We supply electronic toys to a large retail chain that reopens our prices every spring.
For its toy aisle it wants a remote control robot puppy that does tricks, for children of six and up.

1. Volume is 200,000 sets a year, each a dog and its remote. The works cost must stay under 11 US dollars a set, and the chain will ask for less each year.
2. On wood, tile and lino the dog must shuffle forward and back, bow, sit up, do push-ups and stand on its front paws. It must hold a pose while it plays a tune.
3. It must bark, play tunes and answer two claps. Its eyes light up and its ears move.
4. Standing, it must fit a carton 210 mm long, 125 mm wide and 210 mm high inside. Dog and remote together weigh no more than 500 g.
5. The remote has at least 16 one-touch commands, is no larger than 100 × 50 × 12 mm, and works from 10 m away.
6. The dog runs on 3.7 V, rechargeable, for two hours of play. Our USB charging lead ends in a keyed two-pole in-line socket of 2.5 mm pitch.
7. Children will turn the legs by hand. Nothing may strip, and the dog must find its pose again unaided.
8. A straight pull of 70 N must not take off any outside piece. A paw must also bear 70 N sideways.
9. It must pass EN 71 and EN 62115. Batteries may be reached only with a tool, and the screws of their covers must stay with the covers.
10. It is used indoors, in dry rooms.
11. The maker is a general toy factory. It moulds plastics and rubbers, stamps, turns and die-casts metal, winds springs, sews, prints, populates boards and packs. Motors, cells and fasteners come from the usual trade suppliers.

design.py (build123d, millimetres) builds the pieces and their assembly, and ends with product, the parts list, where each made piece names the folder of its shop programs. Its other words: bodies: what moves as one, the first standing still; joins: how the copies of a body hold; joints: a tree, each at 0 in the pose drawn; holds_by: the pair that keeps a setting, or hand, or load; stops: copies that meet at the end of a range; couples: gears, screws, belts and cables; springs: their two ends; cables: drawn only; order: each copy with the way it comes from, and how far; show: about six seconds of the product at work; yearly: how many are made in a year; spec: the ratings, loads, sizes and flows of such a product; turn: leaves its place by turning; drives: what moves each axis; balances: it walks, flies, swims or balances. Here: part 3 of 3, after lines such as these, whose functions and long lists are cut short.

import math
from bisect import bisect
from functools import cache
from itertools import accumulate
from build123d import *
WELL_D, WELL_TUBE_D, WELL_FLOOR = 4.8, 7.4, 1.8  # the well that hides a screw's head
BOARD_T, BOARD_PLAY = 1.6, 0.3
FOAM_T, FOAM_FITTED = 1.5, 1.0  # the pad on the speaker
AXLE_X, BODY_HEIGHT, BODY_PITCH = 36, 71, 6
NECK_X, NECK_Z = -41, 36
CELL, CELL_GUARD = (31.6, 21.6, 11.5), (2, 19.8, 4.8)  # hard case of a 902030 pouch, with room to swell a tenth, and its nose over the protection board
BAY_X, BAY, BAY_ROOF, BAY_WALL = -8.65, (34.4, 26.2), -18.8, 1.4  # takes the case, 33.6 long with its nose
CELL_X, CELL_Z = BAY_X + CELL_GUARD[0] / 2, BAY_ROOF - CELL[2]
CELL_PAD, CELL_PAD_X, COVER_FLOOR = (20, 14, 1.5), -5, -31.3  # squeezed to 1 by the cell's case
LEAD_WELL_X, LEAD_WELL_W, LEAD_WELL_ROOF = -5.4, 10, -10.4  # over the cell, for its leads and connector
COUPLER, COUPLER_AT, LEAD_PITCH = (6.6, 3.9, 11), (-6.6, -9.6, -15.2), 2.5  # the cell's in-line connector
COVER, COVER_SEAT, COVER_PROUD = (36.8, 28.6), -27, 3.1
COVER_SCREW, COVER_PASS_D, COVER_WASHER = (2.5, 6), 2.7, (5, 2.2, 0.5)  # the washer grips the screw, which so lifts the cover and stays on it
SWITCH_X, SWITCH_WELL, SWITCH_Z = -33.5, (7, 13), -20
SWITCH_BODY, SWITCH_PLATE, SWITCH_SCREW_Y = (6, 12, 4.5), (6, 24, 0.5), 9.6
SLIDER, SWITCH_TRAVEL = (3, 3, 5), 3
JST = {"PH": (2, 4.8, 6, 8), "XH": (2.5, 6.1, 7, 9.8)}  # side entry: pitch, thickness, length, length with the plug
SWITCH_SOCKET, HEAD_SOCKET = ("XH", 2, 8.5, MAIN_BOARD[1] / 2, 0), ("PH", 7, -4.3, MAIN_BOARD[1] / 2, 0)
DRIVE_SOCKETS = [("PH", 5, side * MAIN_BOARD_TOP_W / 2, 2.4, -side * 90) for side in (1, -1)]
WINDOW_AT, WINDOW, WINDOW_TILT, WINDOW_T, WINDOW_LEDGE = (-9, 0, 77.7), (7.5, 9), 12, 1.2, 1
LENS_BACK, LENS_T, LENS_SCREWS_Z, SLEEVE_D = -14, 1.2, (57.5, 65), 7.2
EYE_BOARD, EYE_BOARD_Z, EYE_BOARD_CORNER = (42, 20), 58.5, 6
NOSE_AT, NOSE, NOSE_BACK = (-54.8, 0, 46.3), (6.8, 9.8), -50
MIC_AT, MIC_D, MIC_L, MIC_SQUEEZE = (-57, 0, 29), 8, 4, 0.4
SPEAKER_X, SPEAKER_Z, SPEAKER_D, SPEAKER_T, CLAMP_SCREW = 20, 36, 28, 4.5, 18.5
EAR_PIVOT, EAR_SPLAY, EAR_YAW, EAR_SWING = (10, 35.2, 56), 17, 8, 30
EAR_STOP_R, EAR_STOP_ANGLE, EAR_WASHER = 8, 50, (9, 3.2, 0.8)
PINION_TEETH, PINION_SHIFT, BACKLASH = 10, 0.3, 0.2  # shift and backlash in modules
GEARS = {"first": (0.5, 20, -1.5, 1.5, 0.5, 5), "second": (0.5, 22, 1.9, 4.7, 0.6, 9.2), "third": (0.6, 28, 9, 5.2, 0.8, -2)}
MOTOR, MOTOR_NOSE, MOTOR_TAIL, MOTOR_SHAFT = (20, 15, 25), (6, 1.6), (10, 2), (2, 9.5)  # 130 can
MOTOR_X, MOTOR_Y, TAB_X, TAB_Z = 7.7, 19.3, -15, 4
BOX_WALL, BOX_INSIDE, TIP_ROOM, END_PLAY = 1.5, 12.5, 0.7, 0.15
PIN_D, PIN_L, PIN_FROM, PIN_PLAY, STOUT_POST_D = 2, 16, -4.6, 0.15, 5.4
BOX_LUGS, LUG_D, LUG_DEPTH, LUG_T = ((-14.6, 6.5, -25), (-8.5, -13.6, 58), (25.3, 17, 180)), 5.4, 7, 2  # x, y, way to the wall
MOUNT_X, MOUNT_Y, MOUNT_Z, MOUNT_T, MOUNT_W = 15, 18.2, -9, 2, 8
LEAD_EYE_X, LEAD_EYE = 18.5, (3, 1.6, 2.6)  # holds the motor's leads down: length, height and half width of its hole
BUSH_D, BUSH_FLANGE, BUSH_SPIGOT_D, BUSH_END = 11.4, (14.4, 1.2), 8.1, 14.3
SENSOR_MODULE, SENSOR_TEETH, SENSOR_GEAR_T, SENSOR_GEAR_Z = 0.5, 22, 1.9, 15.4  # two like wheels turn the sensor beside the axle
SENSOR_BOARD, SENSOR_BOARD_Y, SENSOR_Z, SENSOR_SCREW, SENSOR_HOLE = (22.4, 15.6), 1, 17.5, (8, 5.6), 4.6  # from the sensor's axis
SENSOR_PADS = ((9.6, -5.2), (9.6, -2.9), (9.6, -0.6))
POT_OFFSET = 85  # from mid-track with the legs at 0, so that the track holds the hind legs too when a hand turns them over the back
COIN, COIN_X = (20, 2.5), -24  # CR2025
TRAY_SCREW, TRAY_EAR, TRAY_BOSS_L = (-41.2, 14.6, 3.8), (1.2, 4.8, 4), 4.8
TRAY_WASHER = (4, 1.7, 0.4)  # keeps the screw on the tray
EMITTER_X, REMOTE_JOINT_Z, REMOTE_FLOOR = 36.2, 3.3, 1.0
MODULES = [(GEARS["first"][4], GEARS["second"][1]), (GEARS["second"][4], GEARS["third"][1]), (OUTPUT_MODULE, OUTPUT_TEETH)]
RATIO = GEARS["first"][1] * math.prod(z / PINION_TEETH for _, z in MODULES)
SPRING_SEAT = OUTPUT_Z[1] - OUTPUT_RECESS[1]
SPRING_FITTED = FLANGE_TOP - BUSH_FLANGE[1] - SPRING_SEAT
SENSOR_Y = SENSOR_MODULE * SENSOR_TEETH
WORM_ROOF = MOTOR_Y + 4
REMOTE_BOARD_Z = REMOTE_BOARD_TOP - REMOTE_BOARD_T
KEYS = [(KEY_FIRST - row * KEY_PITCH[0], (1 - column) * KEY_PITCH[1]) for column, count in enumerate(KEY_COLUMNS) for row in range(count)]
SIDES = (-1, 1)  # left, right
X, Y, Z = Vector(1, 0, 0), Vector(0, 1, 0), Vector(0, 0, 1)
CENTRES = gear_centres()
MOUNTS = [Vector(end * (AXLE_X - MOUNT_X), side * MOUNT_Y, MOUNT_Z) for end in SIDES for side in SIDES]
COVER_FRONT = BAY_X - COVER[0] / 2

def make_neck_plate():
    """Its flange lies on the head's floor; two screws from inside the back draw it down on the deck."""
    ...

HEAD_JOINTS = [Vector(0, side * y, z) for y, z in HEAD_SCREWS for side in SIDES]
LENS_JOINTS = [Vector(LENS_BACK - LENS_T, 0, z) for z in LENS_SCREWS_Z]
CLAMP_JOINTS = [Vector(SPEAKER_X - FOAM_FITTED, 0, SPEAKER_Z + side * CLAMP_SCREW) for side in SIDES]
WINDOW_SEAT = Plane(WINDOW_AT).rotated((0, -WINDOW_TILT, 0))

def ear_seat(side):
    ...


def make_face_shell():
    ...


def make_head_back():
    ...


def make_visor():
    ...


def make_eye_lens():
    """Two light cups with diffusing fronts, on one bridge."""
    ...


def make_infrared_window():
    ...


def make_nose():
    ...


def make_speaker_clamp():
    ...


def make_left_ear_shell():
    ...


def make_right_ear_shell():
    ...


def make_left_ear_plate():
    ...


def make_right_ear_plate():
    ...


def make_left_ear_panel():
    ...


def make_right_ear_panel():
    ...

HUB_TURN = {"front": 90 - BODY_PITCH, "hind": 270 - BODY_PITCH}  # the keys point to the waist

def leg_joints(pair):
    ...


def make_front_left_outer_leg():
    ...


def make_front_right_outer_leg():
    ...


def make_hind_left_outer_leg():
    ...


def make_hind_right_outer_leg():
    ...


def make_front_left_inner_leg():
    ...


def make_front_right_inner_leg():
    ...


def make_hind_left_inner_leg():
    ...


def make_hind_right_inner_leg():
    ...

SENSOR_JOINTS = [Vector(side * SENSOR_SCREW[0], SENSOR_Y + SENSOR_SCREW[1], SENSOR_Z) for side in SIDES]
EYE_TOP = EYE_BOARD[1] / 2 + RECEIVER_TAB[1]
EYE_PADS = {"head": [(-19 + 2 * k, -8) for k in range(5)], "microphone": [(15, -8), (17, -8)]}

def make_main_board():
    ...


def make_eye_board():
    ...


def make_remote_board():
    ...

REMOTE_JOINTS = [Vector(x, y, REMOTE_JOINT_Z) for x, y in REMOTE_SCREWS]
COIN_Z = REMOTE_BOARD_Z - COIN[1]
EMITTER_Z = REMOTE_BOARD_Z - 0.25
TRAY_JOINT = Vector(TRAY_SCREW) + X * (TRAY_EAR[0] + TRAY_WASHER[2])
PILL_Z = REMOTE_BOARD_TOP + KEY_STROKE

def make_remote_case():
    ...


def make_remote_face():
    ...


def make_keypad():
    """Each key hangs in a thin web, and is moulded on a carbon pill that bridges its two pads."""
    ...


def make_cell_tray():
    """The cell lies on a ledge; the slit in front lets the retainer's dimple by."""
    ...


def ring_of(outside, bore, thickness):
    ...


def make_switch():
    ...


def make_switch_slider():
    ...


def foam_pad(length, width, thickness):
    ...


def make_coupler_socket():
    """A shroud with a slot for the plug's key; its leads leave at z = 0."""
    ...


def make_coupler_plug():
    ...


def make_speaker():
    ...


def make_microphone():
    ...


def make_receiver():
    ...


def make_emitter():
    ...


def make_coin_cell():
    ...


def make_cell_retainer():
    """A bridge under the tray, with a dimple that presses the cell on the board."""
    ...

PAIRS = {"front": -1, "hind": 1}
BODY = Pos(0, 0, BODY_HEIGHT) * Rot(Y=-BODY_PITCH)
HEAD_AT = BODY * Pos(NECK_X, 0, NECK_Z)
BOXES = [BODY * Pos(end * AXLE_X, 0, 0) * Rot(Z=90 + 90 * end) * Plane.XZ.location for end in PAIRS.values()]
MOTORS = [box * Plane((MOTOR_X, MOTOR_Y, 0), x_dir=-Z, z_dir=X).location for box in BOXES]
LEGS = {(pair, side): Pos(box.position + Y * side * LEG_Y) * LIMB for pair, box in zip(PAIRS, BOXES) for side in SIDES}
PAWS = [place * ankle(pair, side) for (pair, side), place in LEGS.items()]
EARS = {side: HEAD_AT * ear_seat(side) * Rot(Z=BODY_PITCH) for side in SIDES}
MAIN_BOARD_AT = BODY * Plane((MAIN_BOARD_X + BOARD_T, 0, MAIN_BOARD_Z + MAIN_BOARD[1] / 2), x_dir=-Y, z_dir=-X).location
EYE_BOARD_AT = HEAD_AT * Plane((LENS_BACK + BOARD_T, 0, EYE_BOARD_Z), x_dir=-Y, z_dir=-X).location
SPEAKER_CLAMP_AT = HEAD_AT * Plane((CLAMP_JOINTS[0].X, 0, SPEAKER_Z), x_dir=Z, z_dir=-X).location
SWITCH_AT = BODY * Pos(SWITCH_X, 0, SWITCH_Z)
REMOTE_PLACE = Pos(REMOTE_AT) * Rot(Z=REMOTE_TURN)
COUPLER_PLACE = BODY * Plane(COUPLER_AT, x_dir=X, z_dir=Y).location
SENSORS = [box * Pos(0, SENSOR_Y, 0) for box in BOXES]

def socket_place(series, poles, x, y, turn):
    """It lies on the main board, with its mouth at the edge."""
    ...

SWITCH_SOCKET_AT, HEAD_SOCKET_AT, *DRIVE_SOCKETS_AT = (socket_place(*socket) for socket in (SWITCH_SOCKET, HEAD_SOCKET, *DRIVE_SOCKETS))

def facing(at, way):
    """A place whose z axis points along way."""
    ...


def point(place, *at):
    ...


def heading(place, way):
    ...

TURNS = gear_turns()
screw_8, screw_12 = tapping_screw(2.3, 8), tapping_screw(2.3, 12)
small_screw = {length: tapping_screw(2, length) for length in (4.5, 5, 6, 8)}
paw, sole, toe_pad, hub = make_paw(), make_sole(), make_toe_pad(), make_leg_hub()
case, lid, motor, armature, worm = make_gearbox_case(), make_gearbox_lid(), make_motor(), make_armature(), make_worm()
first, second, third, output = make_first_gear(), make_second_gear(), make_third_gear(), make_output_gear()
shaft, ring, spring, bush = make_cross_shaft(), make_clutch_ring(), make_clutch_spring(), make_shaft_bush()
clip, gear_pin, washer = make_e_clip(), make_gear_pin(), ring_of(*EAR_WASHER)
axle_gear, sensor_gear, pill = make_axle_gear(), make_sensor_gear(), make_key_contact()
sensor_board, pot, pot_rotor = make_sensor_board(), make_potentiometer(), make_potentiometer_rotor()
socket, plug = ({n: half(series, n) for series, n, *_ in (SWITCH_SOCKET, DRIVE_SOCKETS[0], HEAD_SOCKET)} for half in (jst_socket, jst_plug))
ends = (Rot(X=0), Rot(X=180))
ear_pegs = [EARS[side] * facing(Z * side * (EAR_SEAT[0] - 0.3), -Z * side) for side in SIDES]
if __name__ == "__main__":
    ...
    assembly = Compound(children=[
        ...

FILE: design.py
        COUPLER_PLACE * make_coupler_socket(),  # Battery socket-1
        COUPLER_PLACE * make_coupler_plug(),  # Battery plug-1
        SWITCH_AT * make_switch(),  # Switch-1
        SWITCH_AT * Pos(0, SWITCH_TRAVEL / 2, 0) * make_switch_slider(),  # Switch slider-1
        *[SWITCH_AT * Pos(0, side * SWITCH_SCREW_Y, SWITCH_PLATE[2]) * small_screw[4.5] for side in SIDES],  # Switch screw
        MAIN_BOARD_AT * make_main_board(),  # Main board-1
        SWITCH_SOCKET_AT * socket[2],  # Switch socket-1
        SWITCH_SOCKET_AT * plug[2],  # Switch plug-1
        HEAD_SOCKET_AT * socket[7],  # Head socket-1
        HEAD_SOCKET_AT * plug[7],  # Head plug-1
        *[place * socket[5] for place in DRIVE_SOCKETS_AT],  # Drive socket
        *[place * plug[5] for place in DRIVE_SOCKETS_AT],  # Drive plug
        HEAD_AT * make_neck_plate(),  # Neck plate-1
        HEAD_AT * make_face_shell(),  # Face shell-1
        HEAD_AT * make_head_back(),  # Head back-1
        *[HEAD_AT * facing(at + X * WELL_FLOOR, X) * screw_8 for at in HEAD_JOINTS],  # Head screw
        HEAD_AT * make_visor(),  # Visor-1
        HEAD_AT * make_eye_lens(),  # Eye lens-1
        EYE_BOARD_AT * make_eye_board(),  # Eye board-1
        *[HEAD_AT * facing(at + X * (LENS_T + BOARD_T), X) * small_screw[8] for at in LENS_JOINTS],  # Visor screw
        HEAD_AT * Pos(LENS_BACK + BOARD_T, 0, EYE_BOARD_Z + EYE_TOP - 0.1) * make_receiver(),  # Infrared receiver-1
        HEAD_AT * WINDOW_SEAT.location * Pos(0, 0, -WINDOW_T) * make_infrared_window(),  # Infrared window-1
        HEAD_AT * Pos(NOSE_AT) * make_nose(),  # Nose-1
        HEAD_AT * facing((NOSE_BACK + 1.6, 0, NOSE_AT[2]), X) * screw_8,  # Nose screw-1
        HEAD_AT * facing(MIC_AT, X) * make_microphone(),  # Microphone-1
        HEAD_AT * facing((SPEAKER_X, 0, SPEAKER_Z), X) * make_speaker(),  # Speaker-1
        SPEAKER_CLAMP_AT * make_speaker_clamp(),  # Speaker clamp-1
        SPEAKER_CLAMP_AT * Pos(0, 0, -FOAM_T) * foam_pad(10, 6, FOAM_T),  # Speaker pad-1
        *[HEAD_AT * facing(at - X * WELL_FLOOR, -X) * small_screw[6] for at in CLAMP_JOINTS],  # Clamp screw
        EARS[-1] * make_left_ear_shell(),  # Left ear shell-1
        EARS[-1] * make_left_ear_plate(),  # Left ear plate-1
        EARS[-1] * make_left_ear_panel(),  # Left ear panel-1
        EARS[1] * make_right_ear_shell(),  # Right ear shell-1
        EARS[1] * make_right_ear_plate(),  # Right ear plate-1
        EARS[1] * make_right_ear_panel(),  # Right ear panel-1
        *[place * washer for place in ear_pegs],  # Ear washer
        *[place * Pos(0, 0, EAR_WASHER[2]) * screw_12 for place in ear_pegs],  # Ear screw
        *[box * case for box in BOXES],  # Gearbox case
        *[box * lid for box in BOXES],  # Gearbox lid
        *[box * Pos(x, y, LUG_T) * screw_8 for box in BOXES for x, y, _ in BOX_LUGS],  # Gearbox screw
        *[BODY * Pos(at + Z * MOUNT_T) * screw_8 for at in MOUNTS],  # Foot screw
        *[place * motor for place in MOTORS],  # Motor
        *[place * armature for place in MOTORS],  # Armature
        *[place * Rot(Z=TURNS["worm"]) * worm for place in MOTORS],  # Worm
        *[box * Pos(at + Z * PIN_FROM) * gear_pin for box in BOXES for at in CENTRES.values()],  # Gear pin
        *[box * Pos(CENTRES["first"]) * Rot(Z=TURNS["first"]) * first for box in BOXES],  # First gear
        *[box * Pos(CENTRES["second"]) * Rot(Z=TURNS["second"]) * second for box in BOXES],  # Second gear
        *[box * Pos(CENTRES["third"]) * Rot(Z=TURNS["third"]) * third for box in BOXES],  # Third gear
        *[box * output for box in BOXES],  # Output gear
        *[box * ring for box in BOXES],  # Clutch ring
        *[box * Pos(0, 0, SPRING_SEAT) * spring for box in BOXES],  # Clutch spring
        *[box * shaft for box in BOXES],  # Cross shaft
        *[box * end * bush for box in BOXES for end in ends],  # Shaft bush
        *[box * end * Pos(0, 0, BUSH_END) * clip for box in BOXES for end in ends],  # E-clip
        *[box * axle_gear for box in BOXES],  # Axle gear
        *[place * Rot(Z=-90) * sensor_gear for place in SENSORS],  # Sensor gear
        *[place * Pos(0, 0, SENSOR_Z) * sensor_board for place in SENSORS],  # Sensor board
        *[place * Pos(0, 0, SENSOR_Z + BOARD_T) * pot for place in SENSORS],  # Potentiometer
        *[place * Pos(0, 0, SENSOR_Z + BOARD_T) * Rot(Z=-90 - POT_OFFSET) * pot_rotor for place in SENSORS],  # Potentiometer rotor
        *[box * Pos(at + Z * BOARD_T) * small_screw[6] for box in BOXES for at in SENSOR_JOINTS],  # Sensor screw
        LEGS["front", -1] * make_front_left_outer_leg(),  # Front left outer leg-1
        LEGS["front", -1] * make_front_left_inner_leg(),  # Front left inner leg-1
        LEGS["front", 1] * make_front_right_outer_leg(),  # Front right outer leg-1
        LEGS["front", 1] * make_front_right_inner_leg(),  # Front right inner leg-1
        LEGS["hind", -1] * make_hind_left_outer_leg(),  # Hind left outer leg-1
        LEGS["hind", -1] * make_hind_left_inner_leg(),  # Hind left inner leg-1
        LEGS["hind", 1] * make_hind_right_outer_leg(),  # Hind right outer leg-1
        LEGS["hind", 1] * make_hind_right_inner_leg(),  # Hind right inner leg-1
        *[place * Rot(Z=HUB_TURN[pair]) * ends[side < 0] * hub for (pair, side), place in LEGS.items()],  # Leg hub

        *[place * facing((at.X, at.Y, side * (at.Z - WELL_FLOOR)), -Z * side) * screw_8 for (pair, side), place in LEGS.items() for at in leg_joints(pair)],  # Leg screw
        *[place * paw for place in PAWS],  # Paw
        *[place * sole for place in PAWS],  # Sole
        *[place * toe_pad for place in PAWS],  # Toe pad
        REMOTE_PLACE * make_remote_case(),  # Remote case-1
        REMOTE_PLACE * make_remote_face(),  # Remote face-1
        REMOTE_PLACE * make_keypad(),  # Keypad-1
        *[REMOTE_PLACE * Pos(x, y, PILL_Z) * pill for x, y in KEYS],  # Key contact
        REMOTE_PLACE * Pos(0, 0, REMOTE_BOARD_Z) * make_remote_board(),  # Remote board-1
        REMOTE_PLACE * Plane((EMITTER_X, 0, EMITTER_Z), x_dir=Y, z_dir=X).location * make_emitter(),  # Infrared LED-1
        REMOTE_PLACE * Pos(COIN_X, 0, 0) * make_cell_retainer(),  # Cell retainer-1
        REMOTE_PLACE * Pos(COIN_X, 0, COIN_Z) * make_coin_cell(),  # Coin cell-1
        REMOTE_PLACE * make_cell_tray(),  # Cell tray-1
        *[REMOTE_PLACE * facing(at - Z * REMOTE_FLOOR, -Z) * small_screw[5] for at in REMOTE_JOINTS],  # Remote screw
        REMOTE_PLACE * facing(TRAY_SCREW, -X) * small_screw[6],  # Tray screw-1
        REMOTE_PLACE * facing(TRAY_JOINT, -X) * ring_of(*TRAY_WASHER),  # Tray washer-1
    ])


# ---------------------------------------------------------------- Product
HANDS = {-1: "left", 1: "right"}
UP, REAR = heading(BODY, Z), heading(BODY, X)
DOWN, FORWARD = heading(BODY, -Z), heading(BODY, -X)
WHITE, BLACK, PINK = "#f2f2f4 plastic", "#242426 plastic", "#ff6fb7 plastic"
GEAR_WHITE, ACETAL = "#f1ecdc plastic", "acetal (POM)"
RANGES = {"front": [-70, 105], "hind": [-95, 45]}  # short of where a paw meets the belly or the chin
OUT_OF_THE_WAY = {"front": {"hind": -45}, "hind": {"front": 45}}  # one pair swings clear before the other swings right under
MOTOR_NAME = "brushed DC motor, 130 can, 3.7 V 9000 rpm, 4 mN m and 1.4 A at stall, with knurled shaft and suppression capacitors"
POT_NAME = "hollow-shaft rotary potentiometer 10 k, 333 degrees, 11 x 12 x 2.1, 4 mm bore with a flat (SV01)"
SWITCH_NAME = "slide switch SPDT 3 A with mounting plate"


def made(name, material, finish, **more):
    return {name: {"folder": name.lower().replace(" ", "_"), "material": material, "finish": finish, **more}}


def bought(name, what, finish, material, grams, **more):
    return {name: {"bought": what, "finish": finish, "material": material, "grams": grams, **more}}


def copies(name, count, group=0):
    return [f"{name}-{group * count + k}" for k in range(1, count + 1)]


def put(names, way, travel):
    return {"put": [names] if isinstance(names, str) else names, "from": way, "travel": travel}


def group(name, first, *steps):
    return {"group": name, "steps": [{"put": [first] if isinstance(first, str) else first}, *steps]}


def leg_shell(pair, side, half):
    return f"{pair.capitalize()} {HANDS[side]} {half} leg"


def ear_piece(side, what):
    return f"{HANDS[side].capitalize()} ear {what}"


def gearbox_steps(k, pair):
    box, n = BOXES[k], k + 1
    lid_side, case_side = heading(box, Z), heading(box, -Z)
    bushes, clips = copies("Shaft bush", 2, k), copies("E-clip", 2, k)
    return [group(f"{pair} axle", f"Cross shaft-{n}", put(f"Clutch ring-{n}", case_side, 45), put(f"Output gear-{n}", lid_side, 45),
                  put(bushes[1], case_side, 35), put(clips[1], heading(box, -X), 10)),
            group(f"{pair} motor", [f"Motor-{n}", f"Armature-{n}"], put(f"Worm-{n}", heading(box, X), 12)),
            group(f"{pair} sensor", f"Sensor board-{n}", put([f"Potentiometer-{n}", f"Potentiometer rotor-{n}"], lid_side, 10)),
            group(f"{pair} gearbox", f"Gearbox case-{n}", put(copies("Gear pin", 3, k), lid_side, 20), put(f"First gear-{n}", lid_side, 20),
                  put(f"@{pair} motor", lid_side, 25), put(f"@{pair} axle", lid_side, 50), put(f"Second gear-{n}", lid_side, 40),
                  put(f"Third gear-{n}", lid_side, 40), put(f"Clutch spring-{n}", lid_side, 40), put(bushes[0], lid_side, 35), put(clips[0], heading(box, -X), 10),
                  put(f"Gearbox lid-{n}", lid_side, 40), put(copies("Gearbox screw", 3, k), lid_side, 20),
                  put(f"Axle gear-{n}", lid_side, 25), put(f"Sensor gear-{n}", lid_side, 12),
                  put(f"@{pair} sensor", lid_side, 25), put(copies("Sensor screw", 2, k), lid_side, 12))]


def leg_steps(k, pair, side):
    n, outward, below = k + 1, list(Y * side), heading(PAWS[k], -Z)
    return [group(f"sole {n}", f"Sole-{n}", put(f"Toe pad-{n}", below, 6)),
            group(f"paw {n}", f"Paw-{n}", put(f"@sole {n}", below, 12)),
            group(f"{pair} {HANDS[side]} leg", leg_shell(pair, side, "inner") + "-1", put(f"Leg hub-{n}", outward, 20), put(f"@paw {n}", outward, 30),
                  put(leg_shell(pair, side, "outer") + "-1", outward, 25), put(copies("Leg screw", 2, k), list(-Y * side), 25))]


def ear_steps(k, side):
    outward, inward = heading(EARS[side], Z * side), heading(EARS[side], -Z * side)
    return [group(f"{HANDS[side]} ear", ear_piece(side, "plate-1"), put(ear_piece(side, "shell-1"), outward, 10), put(ear_piece(side, "panel-1"), outward, 8),
                  put(f"Ear washer-{k + 1}", inward, 6), put(f"Ear screw-{k + 1}", inward, 12))]


def axle(k):
    """All that turns with one pair of legs."""
    pair = list(PAIRS)[k]
    return [*(leg_shell(pair, side, half) + "-1" for side in SIDES for half in ("outer", "inner")), *copies("Leg screw", 4, k),
            *(copy for name in ("Leg hub", "Paw", "Sole", "Toe pad", "Shaft bush", "E-clip") for copy in copies(name, 2, k)),
            *(f"{name}-{k + 1}" for name in ("Cross shaft", "Output gear", "Clutch ring", "Clutch spring", "Axle gear"))]


def train(k, pair):
    """The meshes from the legs to their sensor, and back to the motor."""
    n, thirds, seconds, firsts = k + 1, *(-count / PINION_TEETH for _, count in MODULES[::-1])
    return [{"follows": f"{pair} sensor", "drive": pair, "ratio": -1, "between": [f"Sensor gear-{n}", f"Axle gear-{n}"]},
            {"follows": f"{pair} third gear", "drive": pair, "ratio": thirds, "between": [f"Third gear-{n}", f"Output gear-{n}"]},
            {"follows": f"{pair} second gear", "drive": f"{pair} third gear", "ratio": seconds, "between": [f"Second gear-{n}", f"Third gear-{n}"]},
            {"follows": f"{pair} first gear", "drive": f"{pair} second gear", "ratio": firsts, "between": [f"First gear-{n}", f"Second gear-{n}"]},
            {"follows": f"{pair} motor", "drive": f"{pair} first gear", "ratio": PAIRS[pair] * GEARS["first"][1], "between": [f"Worm-{n}", f"First gear-{n}"]}]


def hinge(name, moves, at, axis, **more):
    return {"name": name, "type": "hinge", "on": "torso", "moves": moves, "at": at, "axis": axis, **more}


WIRE_D = 0.9  # 28 AWG; the leads of cell, switch and motors are 26 AWG and a tenth thicker


def wire(colour, *stations):
    """A lead through places of the torso's frame, each with its heading."""
    return {"d": WIRE_D, "finish": f"{colour} plastic", "through": [["torso", point(BODY, *at), heading(BODY, Vector(way).normalized())] for at, way in stations]}


def poles(socket):
    """Where the leads leave a plug on the main board, from its first pole on."""
    series, count = socket[:2]
    pitch, *_, mated = JST[series]
    return [point(BODY.inverse() * socket_place(*socket), pitch * (k - (count - 1) / 2), 0, mated) for k in range(count)]


def in_head(x, y, z):
    return (x + NECK_X, y, z + NECK_Z)


def drive_wires(end, socket):
    """Two leads to the motor and three to the sensor board of the front (-1) or hind (1) gearbox."""
    starts, eye_z, tab_top = poles(socket), WORM_ROOF + BOX_WALL + LEAD_EYE[1] / 2, MOTOR_Y + MOTOR[1] / 2 + 1.8
    leads = []
    for k, (colour, (x, y, z), side) in enumerate(zip(("red", "black"), starts, (-end, end))):
        if end < 0:
            way = [((x - 3, y - 3.6 + k, z + 2), (-1, 0, 1)), ((-3.5 + k, -16.5, 14), (0, 0.6, 1)), ((-8, -4 * k - 2, 23.5), (-0.7, 1, 0.5))]
        else:
            way = [((x + 3.5, y + 3, z + 1), (1, 0, 0.5)), ((11, 13 - k, 18.5 + k), (0.1, -1, 0.8)), ((12, 4 * k + 2, 24.6), (0.4, -1, 0.3))]
        leads.append(wire(colour, ((x, y, z), Y * end), *way, ((end * (AXLE_X - LEAD_EYE_X), side * 1.2, eye_z), X * end),
                          ((end * 28, side * TAB_Z, tab_top + 0.6), X * end), ((end * (AXLE_X - TAB_X), side * TAB_Z, tab_top + 0.35), X * end)))
    for colour, (x, y, z), (pad_x, pad_y) in zip(("orange", "yellow", "green"), starts[2:], SENSOR_PADS):
        face, level = end * (SENSOR_Z + BOARD_T + WIRE_D / 2), SENSOR_Y + pad_y
        if end < 0:
            way = [((x - 2.7, y - 2.7, z), -X), ((-3.8, -16.8, z), (-0.2, 1, 0)), ((-7, -14.8, z), -X), ((-16, -17.5, level), (-1, -0.4, 0))]
        else:
            way = [((x + 2.7, y + 2.7, z), X), ((15, 20.5, (z + level) / 2 + 2), (1, 0, (level - z) / 12))]
        leads.append(wire(colour, ((x, y, z), Y * end), *way, ((end * (AXLE_X - pad_x), face, level), X * end)))
    return leads


def head_wires():
    """Five leads to the eye board, two to the speaker, and the microphone's pair; a loop in the head pays out while the back is held over the belly."""
    rear = LENS_BACK + BOARD_T
    ends = [(in_head(SPEAKER_X + 1.6, y, SPEAKER_Z - 5), X) for y in (-10, -8)]
    ends += [(in_head(rear, -x, EYE_BOARD_Z + y), -X) for x, y in EYE_PADS["head"][::-1]]
    leads = []
    for k, (colour, (x, y, z), last) in enumerate(zip(("grey", "white", "blue", "green", "yellow", "black", "red"), poles(HEAD_SOCKET), ends)):
        lane, side = 7 - 1.8 * k, math.copysign(1, last[0][1])
        slack = [(in_head(lane, -side * 10, 14), Y * -side), (in_head(lane, -side * 20, 21), Z), (in_head(lane, -side * 10, 28), Y * side)]
        slack += [(in_head(lane, last[0][1] - 3, 40), (0, 0.5, 1))] * (side > 0)
        leads.append(wire(colour, ((x, y, z), Z), ((x - 3.2, y - 0.2 * k, z + 3.2), (-1, -0.3, 0)), ((-17, k - 3, 30.8), (-1, 0, 0.1)),
                          ((NECK_X + 8, k - 3, 31.4), -X), ((NECK_X + 2, k - 3, 38), Z), *slack, last))
    for colour, side, (x, y) in zip(("red", "black"), SIDES, EYE_PADS["microphone"][::-1]):
        leads.append(wire(colour, (in_head(MIC_AT[0] + MIC_L, side * 1.2, MIC_AT[2]), X), (in_head(-32, -x / 2, 19), X), (in_head(-23, -x, 36), Z), (in_head(LENS_BACK, -x, EYE_BOARD_Z + y), X)))
    return leads


def supply_wires():
    """The cell's leads, long enough to lay it beside the dog, and the harness: the cell's socket, the switch and one plug."""
    (x, y, z), (plus, minus), coil, leads = COUPLER_AT, poles(SWITCH_SOCKET), LEAD_WELL_ROOF - 1.2, []
    for k, (side, colour) in enumerate(zip(SIDES, ("red", "black"))):
        guard, lane = (CELL_X - (CELL[0] + CELL_GUARD[0]) / 2 - 0.3, CELL_GUARD[1] / 2, BAY_ROOF - 2.6 + 1.1 * k), BAY[1] / 2 - 1.3
        leads.append(wire(colour, (guard, (0, 1, -0.6)), ((-18, lane, -25.4 + 1.1 * k), X), ((-6, lane, -25.4 + 1.1 * k), X), ((-1.2 - k, lane, -19), Z),
                          ((-1.2 - k, 6, coil), -Y), ((-1.2 - k, -1, coil), -Y), ((-4.8, -4.6 + k, coil), -X), ((x + side * LEAD_PITCH / 2, 0, coil + 0.2), Y),
                          ((x + side * LEAD_PITCH / 2, 9, coil + 0.6), Y), ((x + side * LEAD_PITCH / 2, 12, coil - 1.5), -Z), ((x + side * LEAD_PITCH / 2, y + COUPLER[2] + 5, z), -Y)))
    rise = [[((x + side * LEAD_PITCH / 2, y, z), -Y), ((x + side * LEAD_PITCH / 2, y - 2.5, z + 2.6), Z), ((x + side * LEAD_PITCH / 2, y - 0.6, LEAD_WELL_ROOF + 1.5), Z)] for side in SIDES]
    drop = lambda at: [(at, Z), ((at[0] - 2.8, at[1], at[2] + 2.8), -X), ((at[0] - 5.6, at[1], at[2] - 2), -Z), ((at[0] - 4.5, at[1], 5), -Z)]
    lugs = [(SWITCH_X - SWITCH_BODY[0] / 2 - 1.5, y, SWITCH_Z + 2.9) for y in (0, 3.5)]  # the two that the slider bridges when on
    to_switch = [[((-14, -15.4, -12.5 + 1.2 * k), (-1, -0.1, -0.7)), ((-32, -15, -15.8 + 1.1 * k), -X), ((-46, -15, -15.8 + 1.1 * k), -X),
                  ((-52 - k, -9 + k, -16), Y), ((-46, lug[1], -17.4), X), (lug, X)] for k, lug in enumerate(lugs)]
    return [*leads, wire("black", *rise[1], *[(at, -Vector(way)) for at, way in drop(minus)[::-1]]),
            wire("red", *rise[0], ((-9.6, -13.8, -6.8), (-0.6, -1, 0)), *to_switch[0]), wire("red", *drop(plus), ((-9.4, -14.4, -5.2), (-0.8, -0.5, -1)), *to_switch[1])]


product = {
    "name": "Remote-control stunt puppy",
    "yearly": 200000,
    "pieces": {name: piece for entry in [
        *(made(name, "ABS", WHITE) for name in ("Belly", "Back", "Face shell", "Head back", "Neck plate", "Speaker clamp")),
        *(made(leg_shell(pair, side, half), "ABS", WHITE) for pair, side in LEGS for half in ("outer", "inner")),
        *(made(name, "ABS", BLACK) for name in ("Visor", "Nose", "Battery cover", "Paw", "Sole", "Remote case", "Cell tray")),
        *(made(ear_piece(side, what), "ABS", finish) for side in SIDES for what, finish in (("shell", BLACK), ("plate", BLACK), ("panel", PINK))),
        made("Collar", "ABS", PINK), made("Tail", "TPE", BLACK), made("Toe pad", "TPE", BLACK),  # TPE of Shore 90 A
        made("Eye lens", "PC", "#ffeefb plastic"), made("Infrared window", "PC", "#c4c4c8 plastic"),
        made("Remote face", "ABS", "#1290dc plastic"), made("Keypad", "silicone", "#e4f4fc plastic"),
        *(made(name, "ABS", "#d9d9d2 plastic") for name in ("Gearbox case", "Gearbox lid")),
        *(made(name, ACETAL, GEAR_WHITE) for name in ("First gear", "Second gear", "Third gear", "Output gear", "Axle gear", "Shaft bush", "Leg hub")),
        *(made(name, "PA6", GEAR_WHITE) for name in ("Worm", "Clutch ring", "Sensor gear")),
        made("Cross shaft", "free-cutting steel 11SMnPb30", "nickel"), made("Clutch spring", "spring steel", "steel"),
        *(made(name, "FR4", "green plastic") for name in ("Main board", "Eye board", "Sensor board", "Remote board")),
        bought("Motor", MOTOR_NAME, "zinc steel", "steel", 11), bought("Armature", MOTOR_NAME, "copper", "steel", 6),
        bought("Potentiometer", POT_NAME, "black plastic", "PA6", 0.3), bought("Potentiometer rotor", POT_NAME, "white plastic", "PA6", 0.1),
        bought("Switch", SWITCH_NAME, "zinc steel", "steel", 1.2), bought("Switch slider", SWITCH_NAME, "black plastic", "PA6", 0.2),
        bought("Battery", "lithium-ion pouch cell 902030, 3.7 V 500 mAh 3 A, with protection circuit and thermistor, in a hard ABS case", "black plastic", "ABS", 13),
        bought("Speaker", "speaker 28 mm, 8 ohm 0.5 W", "dark grey plastic", "steel", 5),
        bought("Microphone", "electret microphone 6 mm in a rubber boot", "black rubber", "rubber", 0.4),
        bought("Infrared receiver", "infrared receiver 38 kHz 3.3 V", "black plastic", "epoxy", 0.3),
        bought("Coin cell", "lithium coin cell CR2025 3 V", "stainless steel", "steel", 2.5),
        bought("Cell retainer", "surface-mount retainer for a 20 mm coin cell", "nickel", "phosphor bronze", 0.6, flexible=True),
        *(bought(f"{name} pad", f"self-adhesive foam pad, {thick} thick", "black foam", "foam", 0.1) for name, thick in (("Battery", CELL_PAD[2]), ("Speaker", FOAM_T))),
        *(bought(f"{name} washer", f"nylon screw-retaining washer, {bore} x {d} x {thick}", "white plastic", "PA6", 0.01, flexible=True)
          for name, (d, bore, thick) in (("Cover", COVER_WASHER), ("Tray", TRAY_WASHER))),
        bought("Key contact", "conductive carbon pill 4 x 0.5", "black rubber", "silicone", 0.01),
        *(bought(f"Battery {what}", f"in-line 2-pole {what}, keyed, 2.5 pitch, 3 A", "red plastic", "PA6", 0.3) for what in ("socket", "plug")),
        bought("Ear washer", "large washer ISO 7093, 3.2 x 9 x 0.8", "zinc steel", "steel", 0.35),
        *(bought(f"{name} {what}", f"JST {series} {count}-pole {kind}, {amps} A", "white plastic", "PA6", 0.06 * count)
          for name, (series, count, *_), amps in (("Switch", SWITCH_SOCKET, 3), ("Drive", DRIVE_SOCKETS[0], 2), ("Head", HEAD_SOCKET, 2))
          for what, kind in (("socket", "side-entry socket"), ("plug", "plug"))),
        {"Infrared LED": {"bought": "LED 3"}, "Gear pin": {"bought": "ISO2338 2x16"}, "E-clip": {"bought": "DIN6799 5"}},
        {"Cover screw": {"bought": "ISO7045 M2.5x6"}, "Cover insert": {"bought": "INSERT M2.5x4"}},
        {f"{name} screw": {"bought": f"TAPPING {size}"} for size, names in (
            ("2.3x8", ("Torso", "Neck", "Head", "Nose", "Gearbox", "Foot", "Leg")), ("2.3x12", ("Ear",)),
            ("2x8", ("Visor",)), ("2x6", ("Clamp", "Sensor", "Tray")), ("2x5", ("Remote",)), ("2x4.5", ("Switch",))) for name in names},
    ] for name, piece in entry.items()},
    "bodies": {
        "torso": ["Belly-1"],
        **{f"{pair} legs": axle(k) for k, pair in enumerate(PAIRS)},
        **{f"{pair} {name} gear": [f"{name.capitalize()} gear-{k + 1}"] for k, pair in enumerate(PAIRS) for name in GEARS},
        **{f"{pair} sensor": [f"Sensor gear-{k + 1}", f"Potentiometer rotor-{k + 1}"] for k, pair in enumerate(PAIRS)},
        **{f"{pair} rotor": [f"Armature-{k + 1}", f"Worm-{k + 1}"] for k, pair in enumerate(PAIRS)},
        **{f"{HANDS[side]} ear": [*(ear_piece(side, what) for what in ("shell-1", "plate-1", "panel-1")), f"Ear washer-{k + 1}", f"Ear screw-{k + 1}"] for k, side in enumerate(SIDES)},
        "slider": ["Switch slider-1"],
    },
    # A worm is held by its shaft's knurl. The presses on the hexagons only take out play: clips, forks and shoulders hold those pieces.
    "joins": [
        ["Battery pad-1", "Battery cover-1", "glue"], ["Speaker pad-1", "Speaker clamp-1", "glue"], ["Battery plug-1", "Battery socket-1", "press"],
        ["Cover insert-1", "Belly-1", "press"], ["Cover washer-1", "Cover screw-1", "press"], ["Tray washer-1", "Tray screw-1", "press"], ["Tail-1", "Back-1", "press"],
        *(["Keypad-1", pill, "overmould"] for pill in copies("Key contact", len(KEYS))),
        ["Infrared window-1", "Face shell-1", "glue"], ["Microphone-1", "Face shell-1", "press"],
        ["Infrared receiver-1", "Eye board-1", "solder"], ["Infrared LED-1", "Remote board-1", "solder"], ["Cell retainer-1", "Remote board-1", "solder"],
        *([ear_piece(side, "shell-1"), ear_piece(side, what), "glue"] for side in SIDES for what in ("plate-1", "panel-1")),
        *(join for n in (1, 2) for join in ([f"Worm-{n}", f"Armature-{n}", "press"], [f"Potentiometer-{n}", f"Sensor board-{n}", "solder"])),
        *([copy, f"Cross shaft-{k + 1}", "press"] for k in (0, 1)
          for copy in (f"Clutch ring-{k + 1}", f"Axle gear-{k + 1}", *copies("Shaft bush", 2, k), *copies("Leg hub", 2, k))),
        *(join for n, (pair, side) in enumerate(LEGS, 1) for join in ([f"Leg hub-{n}", leg_shell(pair, side, "inner") + "-1", "press"],
                                                                     [f"Sole-{n}", f"Paw-{n}", "glue"], [f"Toe pad-{n}", f"Sole-{n}", "overmould"])),
        *(join for name, n in (("Switch", 1), ("Head", 1), ("Drive", 1), ("Drive", 2))
          for join in ([f"{name} socket-{n}", "Main board-1", "solder"], [f"{name} plug-{n}", f"{name} socket-{n}", "press"])),
    ],
    "joints": [
        *(hinge(pair, f"{pair} legs", point(box, 0, 0, 0), [0, 1, 0], range=RANGES[pair], after=OUT_OF_THE_WAY[pair]) for pair, box in zip(PAIRS, BOXES)),
        *(hinge(f"{pair} {name} gear", f"{pair} {name} gear", point(box, at), [0, 1, 0]) for pair, box in zip(PAIRS, BOXES) for name, at in CENTRES.items()),
        *(hinge(f"{pair} sensor", f"{pair} sensor", point(place, 0, 0, SENSOR_GEAR_Z), [0, 1, 0]) for pair, place in zip(PAIRS, SENSORS)),
        *(hinge(f"{pair} motor", f"{pair} rotor", point(place, 0, 0, 0), heading(place, Z)) for pair, place in zip(PAIRS, MOTORS)),
        *(hinge(f"{HANDS[side]} ear", f"{HANDS[side]} ear", point(place, 0, 0, 0), heading(place, Z), range=[-EAR_SWING, EAR_SWING], holds_by="hand") for side, place in EARS.items()),
        {"name": "power", "type": "slide", "on": "torso", "moves": "slider", "at": point(SWITCH_AT, 0, 0, 0), "axis": [0, 1, 0], "range": [-SWITCH_TRAVEL, 0],
         "holds_by": ["Switch-1", "Switch slider-1"]},
    ],
    "stops": [*({"joint": f"{HANDS[side]} ear", "at": way * EAR_SWING, "between": [ear_piece(side, "plate-1"), "Head back-1"]} for side in SIDES for way in SIDES),
              *({"joint": "power", "at": at, "between": ["Switch slider-1", "Switch-1"]} for at in (-SWITCH_TRAVEL, 0))],
    "couples": [couple for k, pair in enumerate(PAIRS) for couple in train(k, pair)],
    # 9000 rpm gives 169 degrees a second without load. A leg that is forced slips the clutch at about 0.4 (35 N on dogs of 45 degrees);
    # a motor that stalls first is cut by the controller after a second, or else by its fuse.
    "drives": [{"joint": pair, "by": [f"Motor-{k + 1}", f"Armature-{k + 1}"], "rated": 0.25, "peak": 0.4, "speed": round(9000 * 6 / RATIO)} for k, pair in enumerate(PAIRS)],
    "springs": [{"copy": f"Clutch spring-{k + 1}", "from": [f"{pair} legs", point(box, 0, 0, SPRING_SEAT)], "to": [f"{pair} legs", point(box, 0, 0, SPRING_SEAT + SPRING_FITTED)]}
                for k, (pair, box) in enumerate(zip(PAIRS, BOXES))],
    # It sits up by swinging the hind legs from 0 to 36 at full speed, with the front legs at 5: the swing tips it, and the toes stay 4 clear.
    # To get down it leans back (front 50, hind 5), then swings the hind legs to 40, 6 clear, and rolls forward over its rump onto its paws.
    # It tips into the handstand with the front legs at -60 and the hind at -20, and out of it at 85. It steps 24 a cycle, as toes grip and heels slide
    "balances": True,
    # Rails. VBAT: the cell, 3.7 V, 3 A at most, through the slide switch, which cuts everything. +3V3: the main board's regulator, 0.1 A.
    # Each motor (1.4 A at stall): a DRV8837 (1.8 A, with its own dead time) behind a resettable fuse that holds 0.5 A and trips at 1 A,
    # two poles of its drive plug. Each potentiometer: +3V3, ground and an analogue input, the other three poles; at mid-track its flat faces the axle.
    # Eye LEDs, infrared receiver and microphone: five poles of the head plug, to the eye board.
    # Speaker: VBAT through 7.5 ohms and a pulsed MOSFET, the other two poles. The remote runs on its own CR2025, and bears it reversed.
    "cables": [*supply_wires(), *drive_wires(-1, DRIVE_SOCKETS[0]), *drive_wires(1, DRIVE_SOCKETS[1]), *head_wires()],
    "order": [
        *(step for k, pair in enumerate(PAIRS) for step in gearbox_steps(k, pair)),
        *(step for k, (pair, side) in enumerate(LEGS) for step in leg_steps(k, pair, side)),
        *(step for k, side in enumerate(SIDES) for step in ear_steps(k, side)),
        group("eye board", "Eye board-1", put("Infrared receiver-1", REAR, 10)),
        group("face", "Face shell-1", put("Visor-1", FORWARD, 40), put("Nose-1", FORWARD, 15), put("Nose screw-1", REAR, 20), put("Microphone-1", REAR, 20),
              put("Infrared window-1", UP, 8), put("Eye lens-1", REAR, 35), put("@eye board", REAR, 20), put(copies("Visor screw", 2), REAR, 20)),
        group("speaker clamp", "Speaker clamp-1", put("Speaker pad-1", REAR, 5)),
        group("head", "Head back-1", put("Speaker-1", FORWARD, 30), put("@speaker clamp", FORWARD, 25), put(copies("Clamp screw", 2), FORWARD, 25),
              *(put(f"@{HANDS[side]} ear", heading(HEAD_AT * ear_seat(side), -Y), 35) for side in SIDES),
              put("Neck plate-1", FORWARD, 25), put("@face", FORWARD, 60), put(copies("Head screw", 4), REAR, 35)),
        group("back", "Back-1", {**put("Tail-1", heading(BODY, Vector(-1, 0, -2).normalized()), 45), "turn": {"at": point(BODY, 69.5, 0, 26.5), "axis": [0, 1, 0], "angle": -50}},
              put("Collar-1", UP, 35), put("@head", UP, 30), put(copies("Neck screw", 2), DOWN, 40)),
        group("main board", "Main board-1", put(["Switch socket-1", "Head socket-1", *copies("Drive socket", 2)], FORWARD, 10)),
        group("remote board", "Remote board-1", put(["Infrared LED-1", "Cell retainer-1"], [0, 0, -1], 8)),
        group("keypad", "Keypad-1", put(copies("Key contact", len(KEYS)), [0, 0, -1], 3)),
        group("cell tray", "Cell tray-1", put("Tray screw-1", heading(REMOTE_PLACE, -X), 10), put("Tray washer-1", heading(REMOTE_PLACE, X), 6), put("Coin cell-1", [0, 0, 1], 6)),
        group("remote", "Remote case-1", put("@remote board", [0, 0, 1], 12), put("@keypad", [0, 0, 1], 8), put("Remote face-1", [0, 0, 1], 10),
              put(copies("Remote screw", 4), [0, 0, -1], 10), put("@cell tray", heading(REMOTE_PLACE, -X), 35)),
        group("cover", "Battery cover-1", put("Battery pad-1", UP, 8)),
        {"put": ["Belly-1"]}, put("Cover insert-1", DOWN, 10),
        put(["Switch-1", "Switch slider-1"], UP, 35), put(copies("Switch screw", 2), UP, 30),
        {**put("Battery socket-1", UP, 35), "turn": {"at": point(COUPLER_PLACE, 0, 0, 0), "axis": REAR, "angle": -90}},
        *(put(f"@{pair} gearbox", UP, 40) for pair in PAIRS), put(copies("Foot screw", 4), UP, 45),
        *(put(f"@{pair} {HANDS[side]} leg", list(Y * side), 25) for pair, side in LEGS),
        # The board is in its guides before anything is plugged in: two plugs go in from the sides, two from above
        put("@main board", UP, 55), *(put(plug, heading(place, Z), 5) for plug, place in zip(copies("Drive plug", 2), DRIVE_SOCKETS_AT)),
        put(["Switch plug-1", "Head plug-1"], UP, 10), put("@back", UP, 45), put(copies("Torso screw", 6), DOWN, 40),
        {"put": ["Battery plug-1"], "path": [[0, COUPLER[2] - 4.8, 0], [v * 25 for v in DOWN]]}, put("Battery-1", DOWN, 20), put("Cover washer-1", DOWN, 8),
        {**put("@cover", DOWN, 20), "turn": {"at": point(BODY, COVER_FRONT - 0.2, 0, COVER_SEAT - 1.9), "axis": [0, 1, 0], "angle": 24}},
        put("Cover screw-1", DOWN, 12), put("@remote", [0, 0, 1], 20),
    ],
    "show": [
        {"light": True, "seconds": 0.3},
        {"move": {"front": 25, "hind": -13}, "seconds": 0.3},
        {"move": {"hind": -50}, "seconds": 0.35},
        {"move": {"front": -10}, "seconds": 0.35},
        {"move": {"hind": -13}, "seconds": 0.35},
        {"move": {"front": 95, "hind": 0, "left ear": 20, "right ear": 20}, "seconds": 1},
        {"move": {"front": 5, "left ear": 0, "right ear": 0}, "seconds": 0.9},
        {"move": {"hind": 36}, "seconds": 0.25, "steady": True},
        {"move": {"left ear": -28, "right ear": -28}, "seconds": 0.6},
        {"move": {"front": 13, "hind": 18}, "seconds": 0.3},
        {"move": {"front": 50, "hind": 5}, "seconds": 0.6},
        {"move": {"hind": 40}, "seconds": 0.25, "steady": True},
        {"move": {"left ear": 0, "right ear": 0}, "seconds": 0.6},
        {"move": {"front": 0, "hind": 0}, "seconds": 0.5},
    ],
    "spec": {"grams": 400, "size": [None, None, 180], "volts": 3.7, "run_hours": 2},
}
